We bag cement and minerals for building merchants, and our lines still stack pallets by hand.
We want a palletizing robot arm with a fork gripper, to sell with our bagging lines.

1. Handle filled bags of up to 50 kg, 700 x 350 x 130 mm. Rated payload in the gripper is 75 kg.
2. Take each bag from below, off a roller table with 60 mm rollers at 109 mm pitch. The gaps are free for 100 mm below the roller tops. Bags stay level while carried.
3. Reach at least 2,600 mm from the turning axis to the bag's centre. At 1.7 to 2.1 m out, set bags down at any height from 150 to 1,500 mm above the floor.
4. Sweep at least 300° round the base, and turn the bag through at least 240°.
5. Stack 500 bags an hour, two shifts a day.
6. If power or air fails, the arm stays where it is and the bag stays in the gripper.
7. Supply: 400 V three-phase, 15.3 kW connected, and air at 0.6 MPa. The control cabinet is a separate order.
8. Customers change grippers, so the tool face follows ISO 9409-1-160-6-M10.
9. The foot fits a 1.2 m square on a concrete floor, which may be drilled. Total mass stays under 2,000 kg for the hall crane.
10. The air is full of abrasive dust. Joints must be greased without taking them apart.
11. We need 200 a year, at a middle price: sturdy and repairable, without luxury.
12. We are a machine builder with our own machine shop and a foundry nearby. No milling table here takes a piece longer than 1.6 m, and we have no gear grinder.

---

**What 75 kg at full stretch means**

The gripper comes to about 48 kg, so the flange carries 123 kg. I choose a lower arm of 1,200 mm and a forearm of 1,330 mm, with the shoulder 260 mm ahead of the turning axis and the tool axis 230 mm ahead of the wrist. The controller stops the elbow at 160°. The reach is then 260 + 2,492 + 230 = 2,982 mm.

For the top layer, the lower arm leans 20° forward and the forearm rises 20°. The wrist stands 106 + 710 + 1,128 + 455 = 2,399 mm above the floor. The opening fork hangs 707 mm lower, so it clears 1,690 mm at 2.15 m out.

**Keeping weight off the far end**

| Question | Chosen | Alternative, and why it loses |
|---|---|---|
| Keeping the bag level | Two levelling rods and an elbow plate | A tilt motor at the wrist must hold 123 x 9.81 x 0.23 = 278 N m, and its mass rides at the far end |
| Driving the forearm | Shoulder motor, 480 mm crank and drive rod | The same motor and reducer at the elbow weigh 83 kg: 83 x 9.81 x 1.2 = 980 N m more on the shoulder |
| Helping the shoulder | Spring balancer | Without help, about 6,400 N m meets a rated 4,410. A counterweight 0.5 m behind the pivot needs 530 kg |
| Turning the base | Hollow reducer, motor beside it | A motor on the axis blocks the cables' way up |

The drive rod makes the third parallelogram. With rod and crank square to each other, J3's peak torque loads it with 8,248 / 0.48 = 17 kN; the force rises as the arms fold or stretch.

**Four axes and what they have to give**

Output torque is motor torque x ratio x 0.8.

| Axis | Ratio | Rated / peak, N m | Top speed |
|---|---|---|---|
| J1, base | 122:1 | 2,798 / 7,005 | 140°/s |
| J2, lower arm | 192.75:1 | 4,410 / 11,040 | 80°/s |
| J3, forearm | 144:1 | 3,294 / 8,248 | 120°/s |
| J4, tool | 57:1 | 392 / 980 | 340°/s |

At full reach I estimate a standing load of 3,800 N m on J2 after the balancer, and 3,000 on J3. In the worst moving poses the estimates are 10,800 and 5,730 N m: above rated, below peak. J2 has only 2% left there.

With the arm stretched, J1 turns an estimated 2,700 kg m². It accelerates at 7,005 / 2,700 = 2.6 rad/s², so a quarter turn takes 2√(1.57 / 2.6) = 1.6 s. Two such turns in every 7.2 s cycle heat the motor like a steady 7,005√(3.2 / 7.2) = 4,670 N m, against a rated 2,798. Turns of 2.2 s need 3,500 N m, or a steady 3,500√(4.4 / 7.2) = 2,740, and leave 2.8 s for lifting and gripping.

The cycloidal reducers' own bearings carry J1, J4 and the shoulder's right side. A 200 mm ball bearing on the crank's hub carries the lower arm's left ring. Sixteen M16 screws hold each shoulder carrier by friction: 16 x 105 kN x 0.15 x 0.08 m = 20 kN m, against a peak of 11.

**The balancer**

Its rod is pinned 230 mm above J2, so the pivots move apart whichever way the arm leans. Two nested springs start at 3.2 kN and add 34 N/mm. At 88° forward they have closed by 244 mm and pull 11.5 kN on a 227 mm lever: 2,600 N m. They are wound in opposite directions, and the inner one runs on an acetal sleeve.

**A fork that passes between rollers**

Eight tines per jaw stand at the rollers' pitch. Each is 15.9 mm thick in a 49 mm gap. With the press plate up, the closed jaws leave about 420 x 155 mm for the bag.

Each jaw has a 63 mm cylinder on a 90 mm lever: 1,682 N x 0.09 = 151 N m. A spring-applied rod lock adds 2,200 x 0.09 = 198 N m. At full speed and reach a 75 kg bag pulls outward with 75 x 2.44² x 2.98 = 1,330 N. With its weight, that asks about 300 N m of the outer jaw, and the two together give 349. Without air the lock alone would fall short of it, so with a bag the controller holds J1 to 82°/s, the peak of a 2.2 s quarter turn. The bag then pulls with 75 x 1.43² x 2.98 = 457 N and asks 61 + (300 - 61) x 457 / 1,330 = 143 N m, where 61 is what a standing bag asks.

As a jaw opens, its tips swing 46 mm lower. The bag must therefore be released from about 70 mm above the layer. Beside a bag that already lies there, the fork has to open above that bag's top, and the drop grows to about 200 mm.

**Castings, and one link that no table takes**

| Pieces | Material | Process |
|---|---|---|
| Base, turntable, arms, crank, rods, elbow plate, wrist, motor adapters, balancer head and eye, jaw levers | Ductile iron | Sand cast, then machined |
| Piston | Ductile iron | Turned |
| Pins, trunnions, pivot shafts, stops | 42CrMo4 | Turned |
| J1's gears | 42CrMo4 | Hobbed, induction-hardened, lapped as a pair |
| Caps, spacers, fork sleeves, tool flange, centring ring, harness tube, jaw shafts, balancer lid | C45 | Turned |
| Stand | S235 | Sawn and flame-cut, welded, seats then milled |
| Brackets and covers; fan hoods | S235; DC01 | Laser-cut; hoods also bent |
| Balancer barrel; piston rod | S355; hardened shaft steel | Sawn and honed; sawn and chromed |
| Balancer springs | Spring steel | Coiled, shot-peened |
| Spring guide, tube bush | Acetal | Turned |
| Gripper beams | 6063-T6 | Sawn profile |
| Gripper plates, tines, bars | 6061-T6 | Laser-cut or sawn, then drilled or milled |
| Encoder battery board | FR4 | Etched, components placed |

At 200 a year, patterns pay for themselves, and a cored casting puts hollow box, bosses and lugs in one piece. Most cast walls get 1.5° draft, with fillets where bosses meet walls.

The lower arm, 1.5 m long, fits a table. The forearm, about 1.9 m, doesn't. Its boss faces therefore stay as cast and bear nothing: spacers and fork pins sit in 90° cone seats cut in the same jig as the bores.

Motors, reducers, bearings, seals, cylinders, valves and buffers are bought.

**Cables that twist and bend**

The harness loops once round the base and rises through J1's hollow centre. Its 1.4 m takes 170° each way, or 121° per metre. A conduit coils inside the lower arm, with an estimated 350 mm of slack where the elbow needs 230. The gripper hose limits J4 to -180° to +90°.

**Building and greasing it**

The order is stand, base, J1 reducer and turntable. The lower arm goes between the cheeks and is screwed to J2 through the open left cheek; only then does the crank go in. Forearm, drive rod, wrist, levelling rods, balancer and gripper follow. The balancer is closed in a press, and two jack screws hold its piston while it is pinned.

The arm's pivots have lip seals, and nipples or plugs that are reached from outside. The gripper's clevis pins and cylinder trunnions turn in the dust without seals, so each has a nipple that feeds fresh grease: in the jaw lever's eye, and in the hanger below its drilled bush. The shoulder's ring bearing is bought sealed and has no grease point, and neither do the gripper's jaw bearings. The encoder battery comes out on its own cover.

**Verdict on each need**

The model that follows still lacks two changes named below: a J1 stop for the full energy, and grease points on the ring bearing and the jaw bearings. Both hold up its release.

- Bag size and 75 kg: size met, at 420 x 155 mm with 779 mm over the tines. Payload: not shown, as J2's 10,800 of 11,040 N m is an estimate. It must be worked out from weighed links, and J2's acceleration cut if it comes out higher; J2's heating is to be tested.
- Rollers: met, 16 mm free each side; the tips dip about 70 mm below the bag, of the 100 mm that are free. Level carrying: met by the rods.
- Reach: met, 2,982 mm. Heights: met, from 150 mm (wrist at 150 + 707 = 857 mm, forearm dropped about 54° of its 120°) to 1,690 mm, or 1,560 mm beside a bag that already lies there. Whether filled bags stand the 200 mm drop is to be tested.
- Sweep: met, 340°, of which J1's buffered stop must leave 300°. Bag turn: met, 270°.
- 500 bags an hour over two shifts: to be tested, and J1's heating with it, as its 2% margin rests on an estimated inertia. The model's motion sequence takes 7.7 s, or 8.5 s with both turns at 2.2 s, where 7.2 s are allowed, so lifts must overlap the turns.
- Power failure: met. J2's brake holds 55 x 192.75 = 10,600 N m, J3's 7,920, against standing loads of 3,800 and 3,000.
- Air failure: met for a standing bag, which asks at most 61 N m per jaw, and for a steady swing at J1's limit of 82°/s, which asks 143; the lock's 198 holds either alone. How hard J1 may brake without air is to be tested.
- Supply: air met, at 0.6 MPa. Power stays open: the motors' 3 x 4.5 + 1.8 = 15.3 kW leave nothing for losses and the 24 V circuit's 120 W. The cabinet must cap what the drives draw together, or the buyer be asked for more. Tool face: met, six M10 on 160 mm round a 100 mm pilot.
- Foot: met, 930 x 1,030 mm. Four M20 anchors are essential, as a loose stand would tip at full reach; their pull on the concrete is to be worked out.
- Mass: about 1,400 kg estimated; to be weighed.
- Dust: to be tested. Greasing from outside: met on the gripper's pins and on the arm's other joints, missed on the arm's sealed ring bearing and the gripper's jaw bearings. These bearings need nipples and drillings, and must be open ones behind separate seals; the room for them is to be worked out.
- Shop limits: met, as the longest milled piece is the 1.5 m lower arm, and J1's gears are lapped. Volume: open until the machine hours for 200 a year are added up. Price: not costed, and must be before release.
- Repairable: met, as links, motors and reducers are pinned or screwed on. Sturdy: stresses and life at 500 x 16 = 8,000 bags a day are still to be calculated.

One more weakness stays. J1's stop pin absorbs about 2 kJ, while a runaway at full speed and reach carries about 8 kJ. Only the controller's limits and the brake deal with the rest, and the pin is replaced after a crash. In a runaway those may be what failed, so J1 needs a buffered stop that absorbs the whole 8 kJ and the work of a motor that still drives, up to 7,005 x 0.35 = 2,450 J over 20°. Its stroke and the force on the castings are to be worked out, and it may cost some of the 40° of spare sweep.

design.py (build123d, millimetres) builds the pieces and their assembly, and ends with product, the parts list, where each made piece names the folder of its shop programs. Part 1 of 5:

FILE: design.py
"""Four-axis palletizing robot with three parallelograms and a pneumatic bag fork.

The arm points to -x. Each link is drawn as seen from the robot's left: X along it, Z along its pivots, toward the left.
"""
import math
from collections import defaultdict, namedtuple
from contextlib import contextmanager
from functools import cache

from build123d import *


# ---- Linkage
SHOULDER = (-260, 710)  # J2 and J3, from J1 at the base's underside
LOWER_L, FORE_L, CRANK_L = 1200, 1330, 480
TAIL_ANGLE = 3  # the forearm's tail stands above its line
REAR_LINK, FRONT_LINK = (330, 160), (-310, 280)  # levelling rods, from the arm's pivots
BALANCER_UP = 230
J4_AHEAD, FLANGE_DOWN = 230, 220
LEAN, DROP, J4_ANGLE = 36.5, 29.5, 3

# ---- General
DRAFT, LEAD, EDGE = 1.5, 0.8, 0.5  # casting draft in degrees, lead-in of bores, chamfer of turned edges
PLAY, TIGHT, FIXTURE_D = 0.03, 0.01, 6.6  # off the shaft of a sliding seat; on the journal of a pressed ring; holes that hold castings on the mill
PITCH = {3: 0.5, 4: 0.7, 5: 0.8, 6: 1, 8: 1.25, 10: 1.5, 12: 1.75, 16: 2, 20: 2.5}
CLEAR = {3: 3.4, 4: 4.5, 5: 5.5, 6: 6.6, 8: 9, 10: 11, 12: 13.5, 16: 17.5, 20: 22}
HEAD_SEAT, CONE_HEAD = {6: 11, 10: 17.5, 12: 20, 16: 26}, 2.24  # counterbores; an ISO 10642 head, in diameters
DOWEL, DOWEL_IN, DOWEL_DEPTH = 10, 15, 18  # ISO 2338: half of it in each part, and its blind holes
DIAMOND_D, DIAMOND_LAND, DIAMOND_FLANK, DIAMOND_SHANK = 9.9, 2.5, 30, 13  # the pin that clocks a reducer on its pilot: its head, lands, flanks' angle and shank
ZERO_PIN, ZERO_DEPTH = 8, 14  # holes that line up for a gauge pin when an axis is zeroed
KEY_TOP = 3.3  # DIN 6885: a keyway's depth in its hub
MOTOR_PLAY = 0.02  # G6: a gear slides onto its servo's shaft by hand; the key drives it, and an end screw holds it
SHIM, SHIM_SOLD = 1, 1.5  # laminated shims, peeled in steps of 0.05 until a bearing has its setting

# ---- Stand and base
STAND_X, STAND_Y, RAIL_H, RAIL_W, RAIL_WALL, RAIL_R, STAND_T = 930, 1030, 107.95, 50.8, 6.35, 10, 25.4
FLOOR_BOLTS = [(x * 130, y * 435) for x in (-1, 1) for y in (-1, 1)]  # M20 anchors: at full reach the robot would tip a loose stand
BASE_R, BASE_LIFT, BASE_WALL, NECK_R, NECK_TOP = 300, 15, 16, 205, 228
FOOT_R, FOOT_W, FOOT_T, FOOT_ANGLES = 510, 280, 45, (45, 135, 225, 315)
ANCHOR_R, ANCHOR_GAP, EYE_BOLT_R, SOLE = 385, 100, 468, (110, 200)
STAND_SEAT, STAND_SEAT_R, STAND_SEAT_DEPTH = (120, 210), 8, 1.5  # under each sole, milled once the stand is welded
STAND_H = RAIL_H - STAND_SEAT_DEPTH
DOWEL_HOLE, DOWEL_SLOT_L = 10.03, 16  # the base has a hole for one of the stand's dowels, and a slot that points at it for the other
BASE_BACK, PANEL_W, PANEL_H, PANEL_Z, PANEL_T, BOX_FLOOR = 420, 240, 150, 105, 3.04, 33
PANEL_SCREWS = [(x * 110, y * 63) for x in (-1, 0, 1) for y in (-1, 1)]
POWER_PLUG, SIGNAL_PLUG, AIR_INLET = (-30, 28), (70, 22), (53, -28)
POWER_FLANGE, POWER_CUT, POWER_SCREWS = (140, 43, 4), (112, 35), [(x * 65, y * 16) for x in (-1, 1) for y in (-1, 1)]  # bulkhead housing, size 24B
PLUG_THREAD, PLUG_FLAT, INLET_THREAD = 36, 17, 16
EARTH_STUD, EARTH_SCREW, EARTH_WASHER = (86, -28), (129, -28), (6.4, 11, 0.7)  # on the connector plate, and beside it in the base
BOARD_L, BOARD_W, BOARD_T, BOARD_R, BOARD_AT, BOARD_GAP = 110, 44, 1.6, 3, (-32, -28), 10  # encoder battery board
COVER_L, COVER_W, COVER_SCREWS = 136, 58, [(-63, 0), (63, 0)]  # the board comes out on its own cover
BOARD_SCREWS, HOLDER_PEGS = [(x * 50, y * 17) for x in (-1, 1) for y in (-1, 1)], [(23.25, -3), (-23.25, 9)]
ENCODER_XS, ENCODER_Y = (-33, -21, -9, 3), -13  # the board's four sockets

# ---- J1, inside
J1_PILOT, J1_PCD, J1_FLANGE_T, J1_BOLTS = 350, 382, 20, 16
TABLE_FOOT, TABLE_PAD_R, J1_CARRIER_PCD, CHAMBER_D, CHAMBER_TOP, DISH_FLOOR, DECK_TOP = 288, 180, 304, 276, 338, 362, 386
CARRIER_FLANGE_T, CARRIER_SCREWS, CARRIER_PITCH, CARRIER_SEAT = 24, 18, 18, 359  # a ring of twenty, less the two over the pinion
MOTOR_PAD, MOTOR_PAD_R, MOTOR_ROOM = (158, 168), 12, 190  # the pad lies clear of the ear above it, so that a face mill reaches it
MODULE, GEAR_TEETH, PINION_TEETH, BACKLASH = 2.5, 106, 30, 0.1
GEAR_Z, GEAR_W, GEAR_BORE, GEAR_PILOT, GEAR_PCD, PINION_L, PINION_HUB = 300, 30, 100, 140, 120, 82, 55
END_WASHER, END_SEAT = (46, 6.35), (48, 6.5)  # draws the pinion against the shoulder of the motor's shaft
PINION_NOSE, PINION_GAP = 39.5, 2  # only this nose bears on that shoulder; the hub runs clear of the motor's case
J1_MOTOR_ANGLE, J1_RATIO = 73, 34.61
TUBE_D, TUBE_BORE, TUBE_FOOT, TUBE_TOP = 90, 76.2, 140, 440
RISERS = {"J1": ((25, 0), 18), "J2": ((10, 22), 20), "J3": ((10, -22), 20), "arm": ((-17, 0), 34.5)}  # cables in the tube: place, diameter
HARNESS_CLAMP_Z, HARNESS_CLAMP_H = 405, 30
LOOP_START, BASE_CLAMP, BASE_CLAMP_SIZE, BASE_CLAMP_PITCH = 60, (300, -36), (40, 120, 84), 100  # the harness leaves the tube at this angle, and loops round to this clamp
CLAMP_POST = (28, 20, 54)  # two cast posts behind the clamp; its screws face the connector plate's opening
O_RING_CORD, O_RING_GROOVE, O_RING_AT = 3.55, (4.6, 2.7), 1.5  # the groove's width and depth, and its start on each reducer's pilot
STOP_R, STOP_D, STOP_L, STOP_BOSS, STOP_SCREW_Z = 228, 32, 60, 38, 310  # the pin bends before its boss gives, and is changed after a crash
TABLE_GREASE, ADAPTER_GREASE = [(90, -60), (-90, 60)], [(0, -110), (0, 110)]  # nipple, and the plug that lets old grease out
NECK_GREASE, NECK_GREASE_Z, NECK_GREASE_R, NECK_ROOF = 135, 216, 190, 178  # the nipple on the neck feeds J1's reducer from below
J1_FOOT, J1_GREASE = 150, (0, 160)

# ---- Shoulder
CHEEK_IN, CHEEK_OUT, CHEEK_R, BELLY_TOP, BELLY_FOOT, BRACKET_IN = 170, 250, 178, 545, 335, 184
BELLY_IN, BELLY_R = -412, 100  # the inside of the yoke's front wall, and its bend into the floor
CABLE_HOLE, CABLE_HOLE_D, GROMMET_L = (-275, 485), 56, 20
RV_FACE, RV_PILOT, RV_OD, RV_FLANGE_T, RV_PCD, RV_BOLTS = 165, 280, 325, 20, 304, 16
RV_OUT_PILOT, RV_OUT_PCD, RV_OUT_BOLTS, RV_DOWEL, RV_THREAD = 100, 160, 16, (60, 0), 34
ADAPTER_FLANGE_T, ADAPTER_DOME, ADAPTER_L, ADAPTER_SEAL, INPUT_HUB = 14, 24, 115, 66, 55
MOTOR_SEAL_W, WEEP_D, ADAPTER_WEEP = 8, 6.5, 89  # grease that passes a motor's seal leaves by a weep hole
DRAW_BOLT_L, DRAW_BOLT_GRIP = 35, 17  # an M8 screw draws each input gear onto the end of its motor's shaft
LUG_WEB, LUG_KNEE, LUG_FOOT = 30, 184, 41  # the balancer's lug: its web, the height above J2 at which that spreads into the cheek, and by how much
J2_RATIO, J3_RATIO, J4_RATIO, EFFICIENCY = 192.75, 144, 57, 0.8
Servo = namedtuple("Servo", "square spigot pcd screw shaft shaft_l key body_l length rated peak")
BIG_SERVO = Servo(180, 114.3, 200, 12, 35, 79, 10, 165, 218, 28.6, 71.6)  # 180 frame: spigot 114.3, four M12 on 200
SMALL_SERVO = Servo(130, 110, 145, 8, 22, 55, 6, 118, 155, 8.6, 21.5)  # 130 frame: spigot 110, four M8 on 145
HOOD_GAP, HOOD_L, HOOD_TOP, HOOD_FOOT, HOOD_AT, HOOD_T, HOOD_R, HOOD_ARCH = 20, 180, 160, 28, -100, 1.52, 4, 88
HOOD_SHOULDER_R, HOOD_NOTCH, HOOD_NOTCH_ANGLE = 20, 24, 43
HOOD_W = BIG_SERVO.square - 4 + 2 * (HOOD_GAP + HOOD_T)
HOOD_SCREWS, HOOD_SCREW_Y, FAN_PITCH, FAN_H = (-40, -140), 38, 105, 38
FAN_PLUG_Y, FAN_PLUG_PITCH = 100, 56

# ---- Arms; rows are (x, lower edge, upper edge, half width)
DISC_R, DISC_IN, DISC_WEB, ARCH = 160, 110, 130, 165
BOLT_LAND, BOLT_LAND_Z = (134, 190), 126  # the milled ring under the heads of J2's screws
ELBOW_R, ELBOW_IN, ELBOW_OUT = 82, 93, 145
LOWER_ROWS = [(30, -125, 145, 160), (150, -82, 136, 155), (250, -60, 125, 146), (400, -53, 119, 134), (650, -52, 118, 128),
              (880, -54, 119, 131), (1030, -60, 111, 137), (1130, -68, 92, 140), (1205, -74, 72, 140)]
LOWER_ROOM = [(120, -76, 125, 100), (250, -48, 113, 116), (400, -42, 108, 120), (650, -41, 107, 117), (880, -43, 108, 110), (1090, -50, 86, 88)]
LOWER_PORTS, LOWER_PORT_D, ARM_BOSS, ARM_BOSS_TOP = [(485, 42), (770, 42)], 55, (200, 66), 161
PORT_RIM = 4
RAMP_FRONT, RAMP_REAR, RAMP_TIP, RAMP_TIP_R, RAMP_SHIFT = (768, 139), (830, -90), (1112, 6), 8, 36  # two ramps close the lower arm's box under the elbow; their inner faces lie so far down the arm
ARM_WINDOW = (872, -50, 1050, 50, 30)
RING_BEARING, RING_SHOULDERS = (200, 250, 24), (108, 117)  # 61840
RING_JOURNAL, RING_SEAT = RING_BEARING[0] + 0.04, RV_FACE - RING_BEARING[2] - 0.2  # the carrier shuts the inner ring in
# End stops, which meet 1 to 3 degrees past the ranges
BUFFER_H, LOW_BUFFER_H = 30, 15
BUFFER_AT, BUFFER_PAD, BUFFER_GAP = 460, -60, 88  # low buffers for the crank, when the arms fold
STRETCH_BUFFER = (900, -60)  # and for the forearm's tail, when they stretch
CRANK_BUFFER, CRANK_BUFFER_Z = (-89, -63), 470
# J2's buffers ride on the lower arm: one on the tail of each disc for the forward end, and one on its back. They meet steel blocks in the turntable's cheeks,
# and stop the loaded arm from full speed (950 J) within 5 degrees, with 76 kN on each forward block and 110 kN on the back one
Pad = namedtuple("Pad", "at z length width height")  # the middle of the buffer's seat, and its size
FORWARD_BUFFER, BACK_BUFFER, BUFFER_PLATE_T, BUFFER_SCREW_IN = Pad((-191, 26), 137, 50, 54, 45), Pad((245, -66), 132, 70, 60, 50), 5, 13
Stop = namedtuple("Stop", "at shank head reach flat facing")  # the head reaches in to this level; its flats lie so far from its axis, and face these ways
FORWARD_STOP, BACK_STOP = Stop((-67, 748), 40, 66, 110, 23, (269, 147)), Stop((14, 786), 50, 86, 102, 28, (136,))
STOP_SHANK_L, STOP_ROOT_R, STOP_BOSS_WALL, STOP_TIGHT = 70, 2, 15, 0.075  # the shanks are pressed in, H7/u6
J2_ZERO, J3_ZERO, J1_ZERO = (190, -38), (200, -122), (222, 0)
ARM_RIB, ARM_HOLDER, HOLDER_PITCH, HOLDER_T = (200, 218), (33, -55), 64, 20  # the conduit is held at the lower arm's foot
COIL_R, COIL_FROM, COIL_TO, COIL_TURNS = 55, 270, 840, 1.75  # and coils up inside it
FORE_ROWS = [(-1332, -46, 48, 62), (-1100, -27, 106, 66), (-800, -4, 151, 73), (-400, 8, 188, 80), (-150, 2, 199, 83), (0, -12, 200, 83),
             (130, -20, 195, 80), (250, -22, 174, 67), (380, -22, 124, 54), (482, -20, 72, 51)]
FORE_WALL, FORE_HUB_R, FORE_HUB, WRIST_HUB_R, WRIST_HUB = 10, 78, 88, 55, 80
TAIL_LAND = (260, -7)  # from here on, and up to this level, the tail's floor is thickened for the stretch buffer
FORE_PORT, FORE_SLOT, FORE_SHORT_SLOT = (-365, 98, 50), (-675, 82, 150, 38, 5), (-1037, 45, 95, 28, 7)
FORE_TAPS = [(x, y, side * 40) for x, y in ((-350, 190), (-450, 184)) for side in (-1, 1)]  # on top, for the user's valves
CLAMP_PADS = [(-795, 74, 78), (-1010, 50, 73)]  # conduit clamps on the forearm's right: x, y, height of the pad
CLAMP_PITCH, CLAMP_H, CONDUIT_D, CLAMP_WASHER = 48, 44, RISERS["arm"][1], (6.6, 22, 2)
CLAMP_PLATE_SIZE, CLAMP_PLATE_SCREWS = (132, 76), [(x * 54, y * 27) for x in (-1, 1) for y in (-1, 1)]  # under the second clamp
CRANK_R, CRANK_IN, CRANK_OUT, CRANK_SINK, CRANK_WALL, CRANK_TAP = 135, 50, 105, 62, 8, (417, 7)
DRIVE_BOW, DRIVE_DEPTH, DRIVE_W, DRIVE_KNEE, DRIVE_WEB = 88, 132, 48, 205, 14
FRONT_ROD_SECTION, REAR_ROD_SECTION = (86, 38), (76, 32)  # depth and width; the rear rod passes over J3's adapter until J2's buffers are fully squeezed
ROD_WEB, ROD_FIXTURE = 12, [(115, 0), (160, 0)]

# ---- Pivots, inside
ROD_BEARING, ELBOW_BEARING, WRIST_BEARING = (35, 62, 36), (65, 100, 23), (50, 80, 20)  # 32007 pair, 32013, 32010
ELBOW_CUP, WRIST_CUP, SEAL_LAND = 17.5, 15.5, 4  # the outer rings' widths; the shoulder that a seal is pressed against
EYE_R, EYE_W, EYE_WALL, EYE_LAND, EYE_GAP, EYE_SEAL_W, CLIP_SEAL = 52, 60, 10, 56, 3, 7, 68
PIN_D, PIN_THREAD, BOSS_R, BOSS_L, LUG_L = 45, 30, 43, 60, 48
CAP_T, CAP_SCREWS, CAP_THREAD = 10, 6, 15
PIN_CAP, ROD_CAP, WRIST_CAP, PLATE_CAP = (80, 64), (100, 82), (112, 96), (126, 106)  # diameter, screw circle
FORK_IN, FORK_OUT, FORK_THREAD = 33, 55, 12
CLIP_GROOVE, CLIP_GROOVE_W, CLIP_W = 65, 2.15, 2
REAR_PLANE, FRONT_PLANE, BALANCER_PLANE = 317, 178, -295  # the rods' middles, to the left
ELBOW_SEAT, ELBOW_SLEEVE, WRIST_SEAT, WRIST_SLEEVE = 108, 75, 100, 60
# The forearm is too long for the shop's mills, so nothing bears on its cast faces: spacers, fork pin and fork sleeve sit in 90 degree seats that are cut with their bores
HUB_CONE, SPACER_SUNK, SPACER_CONE, FORK_CONE, FORK_CAP_GAP = 8, 7, 4, 5, 2
FORK_CAP = FORK_OUT + FORK_CAP_GAP
TRUNNION_D, TRUNNION_T, TRUNNION_PCD, TRUNNION_BOLTS, STUB_D = 160, 18, 132, 8, 60
STUB_ROOT_R = STUB_D / 10  # where each trunnion's stub meets its flange, against fatigue
PLATE_HUB_R, PLATE_HUB, PLATE_SHOULDER, PLATE_WEB, PLATE_SEAL = 70, (180, 290), (212, 250), (227, 267), 85
# Grease goes in at each trunnion or cap, through the bearing, and out of a plugged vent before the seal; in the drive rod, in between the two rows and out under the outer seal's lip
GREASE_WAY, TRUNNION_NIPPLE, DRIVE_NIPPLES = 5, -67.5, (225, -45)  # the drillings; angles at which the nipples clear every link

# ---- Wrist
WRIST_R, WRIST_IN, WRIST_OUT = 58, 85, 138
J4_TOP, J4_FOOT, J4_FACE, J4_PAD = -55, -130, -184, 118
J4_PILOT, J4_OD, J4_PCD, J4_BOLTS, J4_FLANGE_T, J4_HUB = 160, 190, 175, 12, 25, 40
J4_OUT_PILOT, J4_OUT_PCD, J4_DOWEL = 50, 76, 30  # the dowel's angle on the screws' circle
TOOL_D, TOOL_PCD, TOOL_PILOT, TOOL_RECESS = 200, 160, 100, 8  # ISO 9409-1-160-6-M10
J4_SEAL, J4_GUTTER, J4_WEEP = -77, (96, 6), -66  # the seal's shoulder, the gutter above the seal, and its weep hole
J4_RIM_R, J4_GREASE_Z, J4_DRAIN = 130, -108, 18  # grease goes in above the reducer, and out of a plug low in its case
BRACKET_T, BRACKET_SCREWS, WRIST_CLAMP = 6.35, [(-128, -82), (-162, -88)], (-78, -62)
BOX_AT, BOX_SIZE, BOX_SCREWS = (-255, -62), (110, 96, 140), [(-290, -62), (-220, -62)]

# ---- Balancer, from its upper pivot toward the lower one
BARREL_D, BARREL_WALL, BARREL_FROM, BARREL_L, BARREL_SCREWS = 190.5, 12.7, 86, 694, 12
HEAD_T, LID_T, PISTON_T, PISTON_ROD_D, PISTON_ROD_L, SOCKET_L = 18, 20, 20, 31.75, 740, 100
BARREL_BORE, SPIGOT_L, SPRING_STEP, STEP_L = 165.5, 4, 120, 6  # the honed bore; the ends' spigots; the step that centres the outer spring
GUIDE_D, GUIDE_L, GUIDE_FLANGE = 80, 280, 5  # the sleeve in the inner spring
BAND_W, BAND_T = 10, 1.5  # the piston's guide band
VENT_D, VENT_PCD, VENTS = 5, 112, 8  # air passes the piston between the two springs
BUSH_D, BUSH_L, BUSH_BORE, WIPER_D, WIPER_W, LID_L, LID_GREASE = 38.1, 50.8, 31.87, 44.45, 6.35, 60, (0, 56)
JACK_SCREWS = [(-52, -45), (52, 45)]  # two long M12 screws pass the trunnion, and hold the piston while the balancer is pinned or changed
Spring = namedtuple("Spring", "wire outer coils free hand")
OUTER_SPRING, INNER_SPRING = Spring(18, 158, 16, 745, "right"), Spring(12, 108, 23, 715, "left")

# ---- Gripper, from the flange's face: X along the bag, Z up
TOP_W, TOP_T, BEAM_X, BEAM_W, BEAM_H, BEAM_L = 220, 19.05, 145, 45, 90, 705
TOP_SCREWS, CROSS_SCREWS, CROSS_Y, CROSS_W, CROSS_T = (-85, -35, 35, 85), (-13, 13), 325, 54, 19.05
BRIDGE_L, BRIDGE_W, BRIDGE_T, POST_L = 236, 214, 12.7, 60  # between the beams
BRIDGE_POSTS = [(x * 100, y * 92) for x in (-1, 1) for y in (-1, 1)]
SHAFT_Y, SHAFT_Z, SHAFT_D, SHAFT_MID_D, SHAFT_SHOULDER_D, SHAFT_L = 203, -179, 25, 30, 33, 460
BLOCK_T, BLOCK_BORE, BLOCK_PITCH, BLOCK_EAR, JAW_BEARING = 19.05, 40, 96, 18, (25, 47, 12)
ARM_X, ARM_T, ARM_HUB_R, ARM_LEG, JAW_OPEN = 209, 19.05, 43, (40, 25), 53  # the leg's depth at its knee and at its foot
HUB_LOCK, HUB_LOCK_SCREWS = (50, 20), 9  # cone locking assembly 25 x 50 x 20 in each swing arm: 270 N m with its screws at 12 N m
TINES, TINE_PITCH, TINE_T, TINE_BACK, TINE_DROP, TINE_REACH = 8, 109, 15.88, 26, 262, 165
BAR_L, BAR_W, BAR_T, BAR_DROPS = 800, 25.4, 15.875, (87, 200)
LEVER_L, LEVER_T, LEVER_HUB_R, CLEVIS_PIN, CLEVIS_W = 90, 15.88, 27, 16, 32  # ISO 8140 clevis, M16
LEVER_HUB_L, LEVER_WEB, LEVER_EYE_R = 80, 13, 16
LEVER_KEY, KEY_SUNK = (70, 8, 7), 4  # DIN 6885 A: length, width, height; its depth in the shaft
CYLINDER_Y, CYLINDER_Z, CYLINDER_W, CYLINDER_L = 362, -125, 75, 200
CYLINDER_BORE, CYLINDER_ROD, CYLINDER_PIN, CYLINDER_SHOULDER, AIR = 63, 20, 20, 45, 0.6  # ISO 15552 with its trunnion; MPa
LOCK_L, LOCK_FORCE = 46, 2200  # the rod lock on its nose, which springs hold shut; N
HANGER_T, HANGER_PITCH, HANGER_BUSH = 15.88, 28, (23, 15)
PRESS_L, PRESS_W, PRESS_T = 385, 250, 6.35
PRESS_BORE, PRESS_STROKE, PRESS_BODY, PRESS_SHOE, PRESS_GAP, PRESS_AIR = 40, 100, (120, 54, 144), (118, 44, 12), 10, 0.2  # guided cylinder; MPa
PRESS_SCREWS = [(x * 53, y * 15) for x in (-1, 1) for y in (-1, 1)]
VALVE_SCREWS, JAW_VALVE, LOCK_VALVE, PRESS_VALVE = (-85, 85), 42, 0, -42
HOSE_TURN = (-180, 90)  # what this gripper's hose allows of J4: the controller's soft limits while it is fitted


# ================================================================ helpers
def polar(r, angle, at=(0, 0)):
    return at[0] + r * math.cos(math.radians(angle)), at[1] + r * math.sin(math.radians(angle))


def ring(pcd, count, at=(0, 0), start=0):
    return [polar(pcd / 2, start + 360 * k / count, at) for k in range(count)]


def plus(a, b):
    return a[0] + b[0], a[1] + b[1]


def joined(runs):
    """A face from corner points and three-point arcs, with straight lines between them."""
    edges = []
    for run, after in zip(runs, runs[1:] + runs[:1]):
        if len(run) == 3:
            edges.append(Edge.make_three_point_arc(*run))
        if (after[0] - run[-1]).length > 1e-6:
            edges.append(Edge.make_line(run[-1], after[0]))
    face = Face(Wire(edges))
    return face if face.normal_at().Z > 0 else joined([run[::-1] for run in runs[::-1]])


def outline(*corners):
    """A face through corners (x, y) or (x, y, radius)."""
    points, runs = [Vector(c[0], c[1]) for c in corners], []
    for k, (p, corner) in enumerate(zip(points, corners)):
        r = corner[2] if len(corner) > 2 else 0
        a, b = (points[k - 1] - p).normalized(), (points[(k + 1) % len(points)] - p).normalized()
        half = math.radians(a.get_angle(b)) / 2
        runs.append([p + a * (r / math.tan(half)), p + (a + b).normalized() * (r / math.sin(half) - r), p + b * (r / math.tan(half))] if r else [p])
    return joined(runs)


def wrap(*circles):
    """A face wrapped anticlockwise round circles (x, y, radius), like a belt; a negative radius is a hollow."""
    normals = [math.atan2(b[1] - a[1], b[0] - a[0]) - math.acos((a[2] - b[2]) / math.dist(a[:2], b[:2])) for a, b in zip(circles, circles[1:] + circles[:1])]
    runs = []
    for k, (x, y, r) in enumerate(circles):
        turn = (normals[k] - normals[k - 1]) % math.tau - (math.tau if r < 0 else 0)
        runs.append([Vector(x + r * math.cos(normals[k - 1] + f * turn), y + r * math.sin(normals[k - 1] + f * turn)) for f in ((0, 0.5, 1) if r else (0,))])
    return joined(runs)


def oblong(x0, y0, x1, y1, r=0):
    return outline((x0, y0, r), (x1, y0, r), (x1, y1, r), (x0, y1, r))


def centred(length, width, r, at=(0, 0)):
    return oblong(at[0] - length / 2, at[1] - width / 2, at[0] + length / 2, at[1] + width / 2, r)


def square(size, r, at=(0, 0)):
    return centred(size, size, r, at)


def slot(x, y, length, width, angle=0):
    return wrap((*polar((length - width) / 2, angle, (x, y)), width / 2), (*polar((width - length) / 2, angle, (x, y)), width / 2))


def disc(d, at=(0, 0)):
    return Face(Wire.make_circle(d / 2, Plane((*at, 0))))


def prism(face, z0, z1):
    return Solid.extrude(Pos(0, 0, z0) * face, (0, 0, z1 - z0))


def block(x0, x1, y0, y1, z0, z1, r=0):
    return prism(oblong(x0, y0, x1, y1, r), z0, z1)


def drafted(face, z0, z1, r=0, draft=DRAFT):
    """A face drawn from z0 to z1 with draft, its far edge rounded."""
    solid = Solid.extrude_taper(face, (0, 0, abs(z1 - z0)), draft)
    if r:
        solid = solid.fillet(r, solid.faces().sort_by(Axis.Z)[-1].edges())
    return Pos(0, 0, z0) * (solid if z1 > z0 else solid.mirror(Plane.XY))


def slab(face, z0, z1, r=0, parting=None):
    """A cast plate with draft both ways from its parting."""
    parting = (z0 + z1) / 2 if parting is None else parting
    return drafted(face, parting, z1, r).fuse(drafted(face, parting, z0, r))


def spun(*corners):
    """A solid of revolution about Z from corners (radius, z) or (radius, z, fillet)."""
    return Solid.revolve(Plane.XZ * outline(*corners), 360, Axis.Z)


def boss(at, r, z0, z1, parting=None, edge=0):
    """A cast barrel with draft both ways from the parting."""
    parting, slope = (z0 + z1) / 2 if parting is None else parting, math.tan(math.radians(DRAFT))
    widest = min(max(parting, z0), z1)
    waist = [(r, widest)] if z0 < widest < z1 else []
    return Pos(*at) * spun((0, z0), (r - slope * (widest - z0), z0, edge), *waist, (r - slope * (z1 - widest), z1, edge), (0, z1))


def blended(body, others, r):
    """Bodies of a casting, with a fillet where each meets the first."""
    for other in others:
        both = body.fuse(other)
        body = both.fillet(r, new_edges(body, other, combined=both))
    return body


def even(rows, count=14):
    """Rows at even steps, on curves that pass through the given ones without overshoot."""
    rates = [[(v - u) / (b[0] - a[0]) for u, v in zip(a, b)] for a, b in zip(rows, rows[1:])]
    slopes = [rates[0], *([2 * p * q / (p + q) if p * q > 0 else 0 for p, q in zip(a, b)] for a, b in zip(rates, rates[1:])), rates[-1]]
    out = []
    for i in range(count):
        x = rows[0][0] + (rows[-1][0] - rows[0][0]) * i / (count - 1)
        k = min(sum(row[0] <= x for row in rows), len(rows) - 1) - 1
        h = rows[k + 1][0] - rows[k][0]
        t = (x - rows[k][0]) / h
        out.append([(1 + 2 * t) * (1 - t) ** 2 * a + t * (1 - t) ** 2 * h * p + t * t * (3 - 2 * t) * b + t * t * (t - 1) * h * q
                    for a, b, p, q in zip(rows[k], rows[k + 1], slopes[k], slopes[k + 1])])
    return out


def girder(rows, r):
    """A cast box section lofted along X, parted at Z = 0."""
    wires = []
    for x, y0, y1, w in even(rows):
        lean = w * math.tan(math.radians(DRAFT))
        wires.append(Plane.YZ.offset(x) * outline((y1, 0), (y1 - lean, w, r), (y0 + lean, w, r), (y0, 0), (y0 + lean, -w, r), (y1 - lean, -w, r)).outer_wire())
    return Solid.make_loft(wires)


def port_rim(rows, side, x, y, length, width, angle=0):
    """The cast chamfer round a port in a girder's side."""
    flank = min(even(rows, 200), key=lambda row: abs(row[0] - x))[3]
    mouth = slot(x, y, length + 4 * PORT_RIM, width + 4 * PORT_RIM, angle) if length > width else disc(width + 4 * PORT_RIM, (x, y))
    return drafted(mouth, side * (flank + PORT_RIM), side * (flank - PORT_RIM - 2), draft=45)


UPRIGHT = Rot(-90, 0, 0)  # stands what is drawn about Z up along a link's Y


def stepped(steps, z0=0, inside=False, edge=EDGE, cone=()):
    """The (radius, z) line of turned steps (to z, diameter), with its outer corners chamfered; a ramp leads onto a seat that is only just larger."""
    line, way = [], 1 if inside else -1
    for k, (z1, d) in enumerate(steps):
        near = [steps[j][1] if 0 <= j < len(steps) else None for j in (k - 1, k + 1)]
        cut = [d > 0 and (other is None or way * (other - d) > 2 * edge) for other in near]
        ramp = [2 * (other is not None and 0 < way * (d - other) <= 2 * edge) for other in near]
        if cone and cone[0] == z0:
            line += [(d / 2 + cone[1], z0), (d / 2, z0 + abs(cone[1]))]
        else:
            line += [(d / 2 + way * edge, z0), (d / 2, z0 + edge)] if cut[0] else [(d / 2, z0 + ramp[0])]
        line += [(d / 2, z1 - edge), (d / 2 + way * edge, z1)] if cut[1] else [(d / 2, z1 - ramp[1])]
        z0 = z1
    return line


# Steps (to z, diameter) outside and inside; 0 is solid. cone: the level at which an outer step starts with a 90 degree cone, and how much that adds to its radius there
Turned = namedtuple("Turned", "outer inner z0 cone", defaults=((), 0, ()))


def section(shape, edge=EDGE):
    """The half section of a turned piece, standing in the XZ plane."""
    inner = stepped(shape.inner or [(shape.outer[-1][0], 0)], shape.z0, True, edge)
    return Plane.XZ * outline(*stepped(shape.outer, shape.z0, edge=edge, cone=shape.cone), *inner[::-1])


# A hole from the point "at" along "way". kind: drill, blind, tap (depth is the thread's), ream (through, to size), dowel (blind, to size), seat (flat-bottomed),
# sink (a lead-in) or cone (countersunk for a screw of the size d)
Bore = namedtuple("Bore", "kind at way d depth lead", defaults=(LEAD,))
UP, DOWN, PLUS_X, MINUS_X, PLUS_Y, MINUS_Y = (0, 0, 1), (0, 0, -1), (1, 0, 0), (-1, 0, 0), (0, 1, 0), (0, -1, 0)


def bores(kind, points, z, way, d, depth):
    """Holes along Z from the level z; way is 1 or -1."""
    return [Bore(kind, (*p, z), (0, 0, way), d, depth) for p in points]


def upright(holes):
    """Holes laid out about Z, stood up along a link's Y."""
    return [h._replace(at=(h.at[0], h.at[2], -h.at[1]), way=(h.way[0], h.way[2], -h.way[1])) for h in holes]


def sunk(points, z, way, size, through):
    """Counterbored holes for socket screws."""
    return bores("seat", points, z, way, HEAD_SEAT[size], size) + bores("drill", points, z, way, CLEAR[size], through)


def pilot_depth(hole):
    return hole.depth + 3 * PITCH[hole.d]


def cutter(hole):
    r = hole.d / 2
    line = [(r, 0), (r, hole.depth), (0, hole.depth)]
    if hole.kind == "tap":
        core = r - PITCH[hole.d] / 2
        line[2:] = [(core, hole.depth), (core, pilot_depth(hole)), (0, pilot_depth(hole))]
    elif hole.kind == "cone":
        head, r = CONE_HEAD * r, CLEAR[hole.d] / 2
        line = [(head, 0), (r, head - r), (r, hole.depth), (0, hole.depth)]
    elif hole.kind != "drill" and hole.d > 24:
        line[:1] = [(r + hole.lead, 0), (r, hole.lead)]
    return Plane(hole.at, z_dir=hole.way).location * spun((0, 0), *line)


def drill(holes):
    """Cuts holes from the part that is being built, the large ones first."""
    for d in sorted({h.d for h in holes}, reverse=True):
        add([cutter(h) for h in holes if h.d == d], mode=Mode.SUBTRACT)


def fixture(points, z, depth, sides=(1,)):
    # Holes by which a casting is screwed down on the mill's table
    return [h for side in sides for h in bores("drill", points, side * z, -side, FIXTURE_D, depth)]


def web_fixture(length, points, web):
    return fixture(points + [(length - x, y) for x, y in points], web / 2, web)


def cap_taps(at, z, way, cap, depth=CAP_THREAD):
    return bores("tap", ring(cap[1], CAP_SCREWS, at), z, way, 6, depth)


def stepped_bore(at, z, way, *steps):
    """Seats (diameter, depth from the level z), each narrower than the one before."""
    starts = [0, *(depth for _, depth in steps)]
    return [Bore("seat", (*at, z + way * start), (0, 0, way), d, depth - start) for start, (d, depth) in zip(starts, steps)]


def eye_bores(at, z, way, capped=True):
    """A rod's eye: the bearing's seat from its open side, with a cap's screws or a second seal's seat; a seal's seat and shoulder from the other."""
    seats = [(CLIP_SEAL, EYE_SEAL_W)] * (not capped) + [(ROD_BEARING[1], EYE_W - EYE_WALL)]
    return (stepped_bore(at, z, way, *seats) + stepped_bore(at, z + way * EYE_W, -way, (ROD_BEARING[1], EYE_SEAL_W), (EYE_LAND, EYE_WALL))
            + (cap_taps(at, z, way, ROD_CAP) if capped else []))


def pivot_bore(at, way, outer, inner, d):
    """One cheek of a fork: the seat of bearing and seal, and the seal's shoulder."""
    return stepped_bore(at, way * outer, -way, (d, outer - inner - SEAL_LAND), (d - 10, outer - inner))


def pin_bores(at, z, way, length):
    return bores("ream", [at], z, way, PIN_D, length) + cap_taps(at, z, way, PIN_CAP)


def line_bore(at, half, d, lead=LEAD):
    """One bore right through, with a lead-in or a cone seat at both ends."""
    return [Bore("ream", (*at, half), DOWN, d, 2 * half, lead), Bore("sink", (*at, -half), UP, d, 2 * lead, lead)]


def grease_way(at, z, angle, outer, inner):
    """A radial drilling between two radii, and its thread for a nipple or plug."""
    return [Bore(kind, (*polar(outer, angle, at), z), (*polar(-1, angle), 0), d, depth) for kind, d, depth in (("blind", GREASE_WAY, outer - inner + 4), ("tap", 8, 10))]


def fork_bores(at):
    return line_bore(at, FORK_OUT, PIN_D, FORK_CONE) + cap_taps(at, FORK_OUT, -1, ROD_CAP, FORK_THREAD) + cap_taps(at, -FORK_OUT, 1, ROD_CAP, FORK_THREAD)


# ================================================================ castings
J1_MOTOR = polar(MODULE * (GEAR_TEETH + PINION_TEETH) / 2, J1_MOTOR_ANGLE)
REAR_LUG, BALANCER_LUG = plus(SHOULDER, REAR_LINK), plus(SHOULDER, (0, BALANCER_UP))
REAR_BOSS = REAR_PLANE - EYE_W / 2 - EYE_GAP - BOSS_L  # the flange side of each pin's boss
HORN_BOSS = FRONT_PLANE - EYE_W / 2 - EYE_GAP - BOSS_L
FRONT_BOSS = FRONT_PLANE + EYE_W / 2 + EYE_GAP + BOSS_L
BALANCER_BOSS = BALANCER_PLANE + EYE_W / 2 + EYE_GAP + LUG_L
TAIL, J4_AT = polar(CRANK_L, TAIL_ANGLE), (-J4_AHEAD, 0)
ANCHORS = [polar(side * ANCHOR_GAP / 2, a + 90, polar(ANCHOR_R, a)) for a in FOOT_ANGLES for side in (-1, 1)]
BASE_DOWELS, J1_CASE_DOWEL = [polar(ANCHOR_R, a) for a in FOOT_ANGLES[::2]], (0, -J1_PCD / 2)
BASE_CLAMP_SCREWS, LUG_TOP = [(side * BASE_CLAMP_PITCH / 2, BASE_CLAMP_SIZE[2] / 2) for side in (-1, 1)], 268
POST_FACE = BASE_CLAMP[0] - BASE_CLAMP_SIZE[0] / 2


@cache
def base_shell():
    pad = outline((230, -FOOT_W / 2, 20), (450, -FOOT_W / 2, 30), (FOOT_R, -60, 50), (FOOT_R, 60, 50), (450, FOOT_W / 2, 30), (230, FOOT_W / 2, 20))
    rib = drafted(oblong(200, -23, 470, 23), 30, 200, draft=2) & Plane.XZ * prism(outline((190, 20), (462, 20), (322, 184, 30), (190, 194)), -30, 30)
    rib = rib.fillet(8, [e for e in rib.edges() if e.center().Z > 60 and abs(e.center().Y) > 12 and e.center().X > 230])
    drum = spun((0, BASE_LIFT), (BASE_R, BASE_LIFT), (BASE_R - 5, 190, 24), (NECK_R + 1, 204, 8), (NECK_R, NECK_TOP), (0, NECK_TOP))
    with BuildPart() as shell:
        footed = blended(drum, [Rot(0, 0, a) * drafted(pad, BASE_LIFT, FOOT_T, 8) for a in FOOT_ANGLES], 10)
        add(blended(footed, [Rot(0, 0, a) * Pos(0, side * 100) * rib for a in FOOT_ANGLES for side in (-1, 1)], 6))
        add(drafted(oblong(200, -140, BASE_BACK + 30, 140, 20), BASE_LIFT, 198, 18))  # connector box
        add(drafted(oblong(NECK_R + 4, -20, 286, 20, 8), 180, LUG_TOP, 5))  # J1 stop lug
        add(boss((-410, 0), 175, 40, 260, parting=260, edge=14), mode=Mode.SUBTRACT)  # hollow front
        with PolarLocations(0, len(FOOT_ANGLES), FOOT_ANGLES[0]):
            add(drafted(pad, BASE_LIFT, 4).fuse(drafted(centred(*SOLE, 12, (ANCHOR_R, 0)), 5, 0)))  # each foot stands on a raised sole
    return shell.part


@cache
def base_core():
    """The room under the neck, and the way out to the connector plate with that plate's seat."""
    inside = BASE_R - BASE_WALL - 4
    with BuildPart() as core:
        add(spun((0, -50), (inside - 2, -50), (inside, BASE_LIFT), (inside - 4, 172, 14), (J1_PILOT / 2 - 3, 184), (J1_PILOT / 2 - 3, 270), (0, 270)))
        add(boss((-410, 0), 175 + BASE_WALL, -60, 280, parting=280), mode=Mode.SUBTRACT)
        add(boss(polar(NECK_GREASE_R, NECK_GREASE), 11, NECK_ROOF, 200, parting=200), mode=Mode.SUBTRACT)  # for the grease line
        add(Plane.YZ * prism(oblong(-100, PANEL_Z - 56, 100, PANEL_Z + 52, 6), 200, BASE_BACK + 10))
        add(prism(oblong(220, -120, BASE_BACK - 18, 120, 15), BOX_FLOOR, 176))
        add(prism(oblong(BASE_BACK, -165, BASE_BACK + 70, 165), BASE_LIFT - 10, 215))
        length, width, height = CLAMP_POST
        with Locations([(POST_FACE, BASE_CLAMP[1] + y) for y, _ in BASE_CLAMP_SCREWS]):
            add(block(-length, 0, -width / 2, width / 2, -60, BOX_FLOOR + height, 3), mode=Mode.SUBTRACT)
            add(block(-length, length, -width / 2, width / 2, -60, BOX_FLOOR, 3), mode=Mode.SUBTRACT)
    return core.part


BASE_BORES = {
    "neck": bores("seat", [(0, 0)], NECK_TOP, -1, J1_PILOT, 24),
    "dowels": bores("dowel", [J1_CASE_DOWEL], NECK_TOP, -1, DOWEL - PLAY, DOWEL_IN) + bores("dowel", BASE_DOWELS[:1], 0, 1, DOWEL_HOLE, DOWEL_DEPTH),
    "zero": bores("dowel", [J1_ZERO], LUG_TOP, -1, ZERO_PIN, ZERO_DEPTH),
    "grease": [*(Bore(kind, (*polar(NECK_GREASE_R, NECK_GREASE), NECK_ROOF), UP, d, depth) for kind, d, depth in (("drill", 5, NECK_GREASE_Z - NECK_ROOF), ("tap", 8, 12))),
               Bore("tap", (*polar(NECK_R + 0.5, NECK_GREASE), NECK_GREASE_Z), (*polar(-1, NECK_GREASE), 0), 8, 16)],
    "clamp": [Bore("tap", (POST_FACE, BASE_CLAMP[1] + y, BOX_FLOOR + z), MINUS_X, 8, 18) for y, z in BASE_CLAMP_SCREWS],
    "reducer": bores("tap", ring(J1_PCD, J1_BOLTS, start=180 / J1_BOLTS), NECK_TOP, -1, 12, 25),
    "anchors": bores("drill", ANCHORS, FOOT_T, -1, CLEAR[20], FOOT_T),
    "eye bolts": bores("tap", [polar(EYE_BOLT_R, a) for a in FOOT_ANGLES], FOOT_T, -1, 16, FOOT_T - 4),
    "panel": [Bore("tap", (BASE_BACK, x, PANEL_Z + y), MINUS_X, 6, 12) for x, y in PANEL_SCREWS],
    "earth": [Bore("tap", (BASE_BACK, EARTH_SCREW[0], PANEL_Z + EARTH_SCREW[1]), MINUS_X, 6, 14)]}


def machined(shell, core, holes):
    with BuildPart() as piece:
        add(shell)
        if core:
            add(core, mode=Mode.SUBTRACT)
        drill([h for group in holes.values() for h in group])
    return piece.part


@cache
def make_base():
    dowel_slot = prism(slot(*BASE_DOWELS[1], DOWEL_SLOT_L, DOWEL_HOLE, FOOT_ANGLES[2]), 0, DOWEL_DEPTH)
    return machined(base_shell(), [base_core(), dowel_slot], BASE_BORES)

@cache
def turntable_shell():
    x, y = SHOULDER
    yoke = wrap((x, y, CHEEK_R), (-310, BELLY_FOOT + 124, 124), (-85, BELLY_FOOT + 36, 36), (-85, 640, 36))
    bracket = wrap((*REAR_LUG, 40), (-140, 830, 42), (-140, 420, 60), (-5, 375, 34), (212, 640, -190))
    lug = wrap((*BALANCER_LUG, 40), (x - 100, y + 222, -50), (x - 80, y + 110, 30), (x + 80, y + 110, 30), (x + 100, y + 222, -50))
    web, knee = BALANCER_BOSS - 3, y + LUG_KNEE
    lug_relief = Plane.YZ * prism(outline((knee, web, 16), (1000, web), (1000, 0), (knee + web, 0)), x - 200, x + 200)  # room for the pin's flange
    ear = wrap((*FORWARD_STOP.at, FORWARD_STOP.shank / 2 + STOP_BOSS_WALL), (-175, 810, 30), (-110, 600, 36))
    with BuildPart() as shell:
        add(blended(slab(yoke, -CHEEK_OUT + 4, CHEEK_OUT - 4, 30), [UPRIGHT * spun((0, TABLE_FOOT), (TABLE_PAD_R, TABLE_FOOT), (TABLE_PAD_R, TABLE_FOOT + 3), (235, TABLE_FOOT + 3), (235, 330, 6), (210, 333, 6), (210, 410, 6), (0, 410))], 5))
        add(drafted(bracket, BRACKET_IN, CHEEK_OUT - 7, 14).cut(prism(disc(116, REAR_LUG), 0, REAR_BOSS + 3)))  # carries the rear levelling rod
        add(drafted(lug, web + LUG_FOOT, web - LUG_WEB, 8).cut(lug_relief))
        add(drafted(ear, -CHEEK_IN, -CHEEK_OUT + 7, 8))  # holds the right stop block
        add(boss(SHOULDER, RV_OD / 2 + 10, -CHEEK_OUT, CHEEK_OUT))
        add(boss(REAR_LUG, BOSS_R + 1, REAR_BOSS, REAR_BOSS + BOSS_L, parting=0))
        add(boss(BALANCER_LUG, BOSS_R, BALANCER_BOSS - LUG_L, BALANCER_BOSS, parting=0))
        add(UPRIGHT * prism(oblong(-STOP_R - STOP_BOSS, -STOP_BOSS, -202, STOP_BOSS, 20), TABLE_FOOT, BELLY_FOOT + 12))  # stop pin's boss
    return shell.part


@cache
def turntable_hollows():
    """The yoke's trough with a pocket in each cheek, the dish over J1, and the gear chamber beneath it."""
    x, y = SHOULDER
    trough = outline((-470, BELLY_TOP), (BELLY_IN, BELLY_TOP), (BELLY_IN, DISH_FLOOR, BELLY_R), (-200, DISH_FLOOR), (-200, 411), (-40, 411), (-40, 1000), (-470, 1000))
    pocket = outline((-404, 600, 8), (-404, DISH_FLOOR + 8, 92), (-216, DISH_FLOOR + 8, 8), (-216, 420, 8), (-76, 420, 8), (-76, 620, 8))
    pocket = prism(pocket, -CHEEK_OUT + 24, CHEEK_OUT - 24).cut(prism(disc(2 * CHEEK_R, SHOULDER), -CHEEK_OUT, CHEEK_OUT))
    cables = boss(CABLE_HOLE, CABLE_HOLE_D / 2 + 6, -CHEEK_OUT - 20, CHEEK_OUT + 20)
    room = prism(trough, -CHEEK_IN, CHEEK_IN).fuse(pocket, cables, prism(disc(RV_PILOT - 6, SHOULDER), -CHEEK_OUT - 20, CHEEK_OUT + 20))
    dish = UPRIGHT * spun((0, DISH_FLOOR), (180, DISH_FLOOR, 8), (180, 430), (0, 430))
    chamber = UPRIGHT * spun((0, 250), (CHAMBER_D / 2 - 3, 250), (CHAMBER_D / 2 - 3, 298), (CHAMBER_D / 2 + 1, 298), (CHAMBER_D / 2 + 1, CHAMBER_TOP, 4), (0, CHAMBER_TOP))
    return room, dish, chamber


@cache
def turntable_casting():
    room, dish, chamber = turntable_hollows()
    with BuildPart() as casting:
        add(turntable_shell())
        add(room, mode=Mode.SUBTRACT)
        add(dish, mode=Mode.SUBTRACT)
        add(UPRIGHT * prism(square(BIG_SERVO.square + 4, 20, J1_MOTOR), DECK_TOP - 32, DECK_TOP))  # J1 motor's seat, sunk in the rim
        add(UPRIGHT * prism(disc(136, J1_MOTOR), 300, DECK_TOP - 20))
        add(UPRIGHT * prism(square(MOTOR_ROOM, 20, J1_MOTOR), DECK_TOP - 3, 430), mode=Mode.SUBTRACT)
        add(UPRIGHT * prism(centred(*MOTOR_PAD, MOTOR_PAD_R, J1_MOTOR), DECK_TOP - 3, DECK_TOP))
        add(UPRIGHT * Pos(*CRANK_BUFFER) * spun((0, DISH_FLOOR - 1), (26, DISH_FLOOR - 1), (22, CRANK_BUFFER_Z), (0, CRANK_BUFFER_Z)))  # post of J3's buffer
        add([boss(stop.at, stop.shank / 2 + STOP_BOSS_WALL, CHEEK_IN, BRACKET_IN + 2, BRACKET_IN + 2) for stop in (FORWARD_STOP, BACK_STOP)])
        add(chamber, mode=Mode.SUBTRACT)
        add(UPRIGHT * prism(disc(92, J1_MOTOR), GEAR_Z - 2, DECK_TOP + 10), mode=Mode.SUBTRACT)  # room for the pinion
    return casting.part


def motor_taps(servo, at, z, way):
    return bores("tap", ring(servo.pcd, 4, at, 45), z, way, servo.screw, 2 * servo.screw)


def on_table(at, angle):
    """Where a point of the lower arm or the crank lies on the turntable."""
    return polar(at[1], angle + 90, polar(at[0], angle, SHOULDER))


def stop_bores(stop, side):
    """A stop block's seat, right through the cheek; the chamfer inside clears the radius under the block's head."""
    return (bores("ream", [stop.at], side * (CHEEK_OUT - 7), -side, stop.shank, CHEEK_OUT - 7 - CHEEK_IN)
            + [Bore("sink", (*stop.at, side * CHEEK_IN), (0, 0, side), stop.shank, 2 * STOP_ROOT_R, STOP_ROOT_R)])


CARRIER_BOLTS = [polar(J1_CARRIER_PCD / 2, J1_MOTOR_ANGLE + 180 + CARRIER_PITCH * (k - (CARRIER_SCREWS - 1) / 2)) for k in range(CARRIER_SCREWS)]
CARRIER_DOWEL = polar(J1_CARRIER_PCD / 2, J1_MOTOR_ANGLE + 180)
TURNTABLE_BORES = {
    "left": bores("seat", [SHOULDER], CHEEK_OUT, -1, RV_PILOT, 24),
    "right": bores("seat", [SHOULDER], -CHEEK_OUT, 1, RV_PILOT, 24),
    "J3 reducer": bores("tap", ring(RV_PCD, RV_BOLTS, SHOULDER, 180 / RV_BOLTS), CHEEK_OUT, -1, 12, 30),
    "J2 reducer": bores("tap", ring(RV_PCD, RV_BOLTS, SHOULDER, 180 / RV_BOLTS), -CHEEK_OUT, 1, 12, 30),
    "rear pin": pin_bores(REAR_LUG, REAR_BOSS, 1, BOSS_L),
    "balancer pin": pin_bores(BALANCER_LUG, BALANCER_BOSS, -1, LUG_L),
    "foot": upright(bores("seat", [(0, 0)], TABLE_FOOT, 1, CHAMBER_D, 10)),
    "tube": upright(bores("seat", [(0, 0)], DISH_FLOOR, -1, TUBE_D, DISH_FLOOR - CHAMBER_TOP)),
    "carrier": upright(bores("drill", CARRIER_BOLTS, TABLE_FOOT, 1, CLEAR[12], CARRIER_SEAT - TABLE_FOOT)),
    "spot faces": upright(bores("seat", CARRIER_BOLTS, DECK_TOP, -1, HEAD_SEAT[12], DECK_TOP - CARRIER_SEAT)),
    "dowel": upright(bores("dowel", [CARRIER_DOWEL], TABLE_FOOT, 1, DOWEL - PLAY, DOWEL_IN)),
    "J1 zero": upright(bores("ream", [J1_ZERO], TABLE_FOOT + 3, 1, ZERO_PIN, 42)),
    "arm zeros": bores("ream", [on_table(J2_ZERO, 90 - LEAN), on_table(J3_ZERO, DROP + TAIL_ANGLE)], CHEEK_OUT - 7, -1, ZERO_PIN, CHEEK_OUT - 7 - BRACKET_IN),
    "stop blocks": stop_bores(FORWARD_STOP, 1) + stop_bores(FORWARD_STOP, -1) + stop_bores(BACK_STOP, 1),
    "buffer": upright(bores("tap", [CRANK_BUFFER], CRANK_BUFFER_Z, -1, 8, 14)),
    "stop": upright(bores("ream", [(-STOP_R, 0)], DISH_FLOOR, -1, STOP_D, DISH_FLOOR - TABLE_FOOT)),
    "stop screw": [Bore("tap", (-STOP_R - STOP_BOSS, STOP_SCREW_Z, 0), PLUS_X, 8, STOP_BOSS - STOP_D / 2 + 1)],
    "motor pilot": upright(bores("seat", [J1_MOTOR], DECK_TOP, -1, BIG_SERVO.spigot, 6)),
    "motor": upright(motor_taps(BIG_SERVO, J1_MOTOR, DECK_TOP, -1)),
    "grease": upright(bores("tap", TABLE_GREASE, DISH_FLOOR, -1, 8, DISH_FLOOR - CHAMBER_TOP)),
    "fixture": fixture([(-370, 470), (-350, 420), (-200, 470), (-130, 500)], CHEEK_OUT - 4, 22, (1, -1))}


@cache
def make_turntable():
    return machined(turntable_casting(), None, TURNTABLE_BORES)


@cache
def lower_arm_shell():
    (x, y), half = BACK_BUFFER.at, BACK_BUFFER.length / 2 + 3
    tip, seat = FORWARD_BUFFER.at[0] - FORWARD_BUFFER.length / 2, FORWARD_BUFFER.at[1]
    with BuildPart() as shell:
        add(blended(girder(LOWER_ROWS, 24), [boss((0, 0), DISC_R + 2, -RV_FACE, RV_FACE), boss((LOWER_L, 0), ELBOW_R + 3, -ELBOW_OUT, ELBOW_OUT)], 4))
        add(slab(oblong(BUFFER_AT - 26, BUFFER_PAD, BUFFER_AT + 26, -44, 6), -68, 68, 4))
        add(slab(oblong(STRETCH_BUFFER[0] - 24, STRETCH_BUFFER[1], STRETCH_BUFFER[0] + 24, -44, 5), -40, 40, 4))
        add(drafted(outline((x - half, y, 3), (x + half, y, 3), (x + half - 14, y + 56, 16), (x - half + 14, y + 56, 16)), BACK_STOP.reach, RV_FACE - 1, 2))
        for side in (-1, 1):  # tails of the forward stop
            add(drafted(outline((-140, seat), (tip - 1, seat, 2), (tip + 7, seat + 34, 16), (-105, seat + 76)), side * DISC_IN, side * (RV_FACE - 1), 1.5))
        add(drafted(disc(RV_OUT_PILOT - 6), -RV_FACE - 1, 8 - RV_FACE, 2), mode=Mode.SUBTRACT)  # recess from which the reducer's pilot is bored
        add(boss(ARM_BOSS, 24, 0, ARM_BOSS_TOP, parting=0, edge=4))
        add([port_rim(LOWER_ROWS, side, *at, LOWER_PORT_D, LOWER_PORT_D) for at in LOWER_PORTS for side in (-1, 1)], mode=Mode.SUBTRACT)
    return shell.part


def bolt_land(top):
    return prism(disc(BOLT_LAND[1]) - disc(BOLT_LAND[0]), -DISC_WEB - 1, -top)


@cache
def lower_arm_core(land=BOLT_LAND_Z):
    ramps = outline(RAMP_FRONT, (*RAMP_TIP, RAMP_TIP_R), RAMP_REAR, (1320, RAMP_REAR[1]), (1320, RAMP_FRONT[1]))  # clear the forearm until the buffers are squeezed
    with BuildPart() as core:
        add(girder(LOWER_ROOM, 14))
        add(Pos(-RAMP_SHIFT, 0) * prism(ramps, -140, 140), mode=Mode.SUBTRACT)
        add(prism(ramps, -ELBOW_IN, ELBOW_IN))  # fork for the forearm
        add(UPRIGHT * prism(oblong(*ARM_WINDOW), 12, 130))  # harness window
        add(UPRIGHT * prism(oblong(-200, -DISC_IN, ARCH, DISC_IN, 28), -200, 200))  # arch over the crank
        add(spun((0, -DISC_WEB), (118, -DISC_WEB, 6), (122, -100), (0, -100)))  # recess for the bolt heads
        add(bolt_land(land), mode=Mode.SUBTRACT)
        add(prism(oblong(ARM_RIB[0], -90, ARM_RIB[1], 140), -130, ARM_HOLDER[1] + 16).cut(block(0, 300, ARM_HOLDER[0] - 21, ARM_HOLDER[0] + 21, ARM_HOLDER[1] - 22, 0)), mode=Mode.SUBTRACT)
        add(prism(disc(RING_BEARING[1] - 14), 0, RV_FACE + 30))
        for at in LOWER_PORTS:
            add(boss(at, LOWER_PORT_D / 2 + 3, -170, 170))
    return core.part


def pad_tap(at, z, parting=0):
    """A buffer's thread, square to the drafted face of a pad that starts from that place at its parting."""
    lean = math.copysign(math.radians(DRAFT), z)
    return Bore("tap", (at[0], at[1] + (z - parting) * math.tan(lean), z), (0, math.cos(lean), -math.sin(lean)), 8, 16)


def buffer_seat(pad, side):
    """The face that one of J2's buffers stands on."""
    middle = pad_tap(pad.at, side * pad.z, side * (pad.z - pad.width / 2))
    return Plane(middle.at, x_dir=PLUS_X, z_dir=-Vector(middle.way))


def buffer_screws(pad):
    return [(side * (pad.length / 2 - BUFFER_SCREW_IN), 0) for side in (-1, 1)]


J2_BUFFERS = [(piece, pad, buffer_seat(pad, side)) for piece, pad, side in (("Forward buffer", FORWARD_BUFFER, 1), ("Forward buffer", FORWARD_BUFFER, -1), ("Back buffer", BACK_BUFFER, 1))]
LOWER_ARM_BORES = {
    "ring": bores("seat", [(0, 0)], RV_FACE, -1, RING_BEARING[1], RV_FACE - RING_SEAT),
    "pilot": bores("seat", [(0, 0)], -RV_FACE, 1, RV_OUT_PILOT, 6),
    "carrier": bores("drill", ring(RV_OUT_PCD, RV_OUT_BOLTS), -RV_FACE, 1, CLEAR[16], RV_FACE - BOLT_LAND_Z) + bores("dowel", [RV_DOWEL], -RV_FACE, 1, DOWEL - PLAY, DOWEL_IN),
    "left elbow": pivot_bore((LOWER_L, 0), 1, ELBOW_OUT, ELBOW_IN, ELBOW_BEARING[1]),
    "right elbow": pivot_bore((LOWER_L, 0), -1, ELBOW_OUT, ELBOW_IN, ELBOW_BEARING[1]),
    "left": bores("tap", ring(TRUNNION_PCD, TRUNNION_BOLTS, (LOWER_L, 0)), ELBOW_OUT, -1, 10, 22),
    "right": bores("tap", ring(TRUNNION_PCD, TRUNNION_BOLTS, (LOWER_L, 0)), -ELBOW_OUT, 1, 10, 22),
    "fold buffers": [pad_tap((BUFFER_AT, BUFFER_PAD), side * BUFFER_GAP / 2) for side in (-1, 1)],
    "J2 buffers": [Bore("tap", tuple(seat.from_local_coords(p)), tuple(-seat.z_dir), 6, 14) for _, pad, seat in J2_BUFFERS for p in buffer_screws(pad)],
    "vents": [h for side in (-1, 1) for h in grease_way((LOWER_L, 0), side * (ELBOW_SEAT + 2), 0, ELBOW_R + 0.5, ELBOW_BEARING[1] / 2)],
    "stretch buffer": [Bore("tap", (*STRETCH_BUFFER, 0), PLUS_Y, 8, 18)],
    "holder": [Bore("tap", (ARM_RIB[0], ARM_HOLDER[0] + side * HOLDER_PITCH / 2, ARM_HOLDER[1]), PLUS_X, 6, ARM_RIB[1] - ARM_RIB[0]) for side in (-1, 1)],
    "zero": bores("dowel", [J2_ZERO], 154, -1, ZERO_PIN, ZERO_DEPTH + 4),
    "boss": bores("tap", [ARM_BOSS], ARM_BOSS_TOP, -1, 12, 20),
    "fixture": fixture([(320, 0), (320, 70), (900, -10), (940, -10)], 142, 36, (1, -1))}


@cache
def make_lower_arm():
    return machined(lower_arm_shell(), lower_arm_core(), LOWER_ARM_BORES)


@cache
def forearm_shell():
    with BuildPart() as shell:
        add(blended(girder(FORE_ROWS, 16), [boss((0, 0), FORE_HUB_R, -FORE_HUB, FORE_HUB), boss((-FORE_L, 0), WRIST_HUB_R, -WRIST_HUB, WRIST_HUB)], 4))
        add(boss(TAIL, EYE_R + 1, -FORK_OUT, FORK_OUT))
        for (x, y, height), size in zip(CLAMP_PADS, ((44, 72), CLAMP_PLATE_SIZE)):
            add(drafted(centred(*size, 8, (x, y)), -50, -height, 2))
        rims = [port_rim(FORE_ROWS, side, *port) for port in ((*FORE_PORT, FORE_PORT[2]), FORE_SLOT) for side in (-1, 1)]
        add([*rims, port_rim(FORE_ROWS, 1, *FORE_SHORT_SLOT)], mode=Mode.SUBTRACT)
    return shell.part
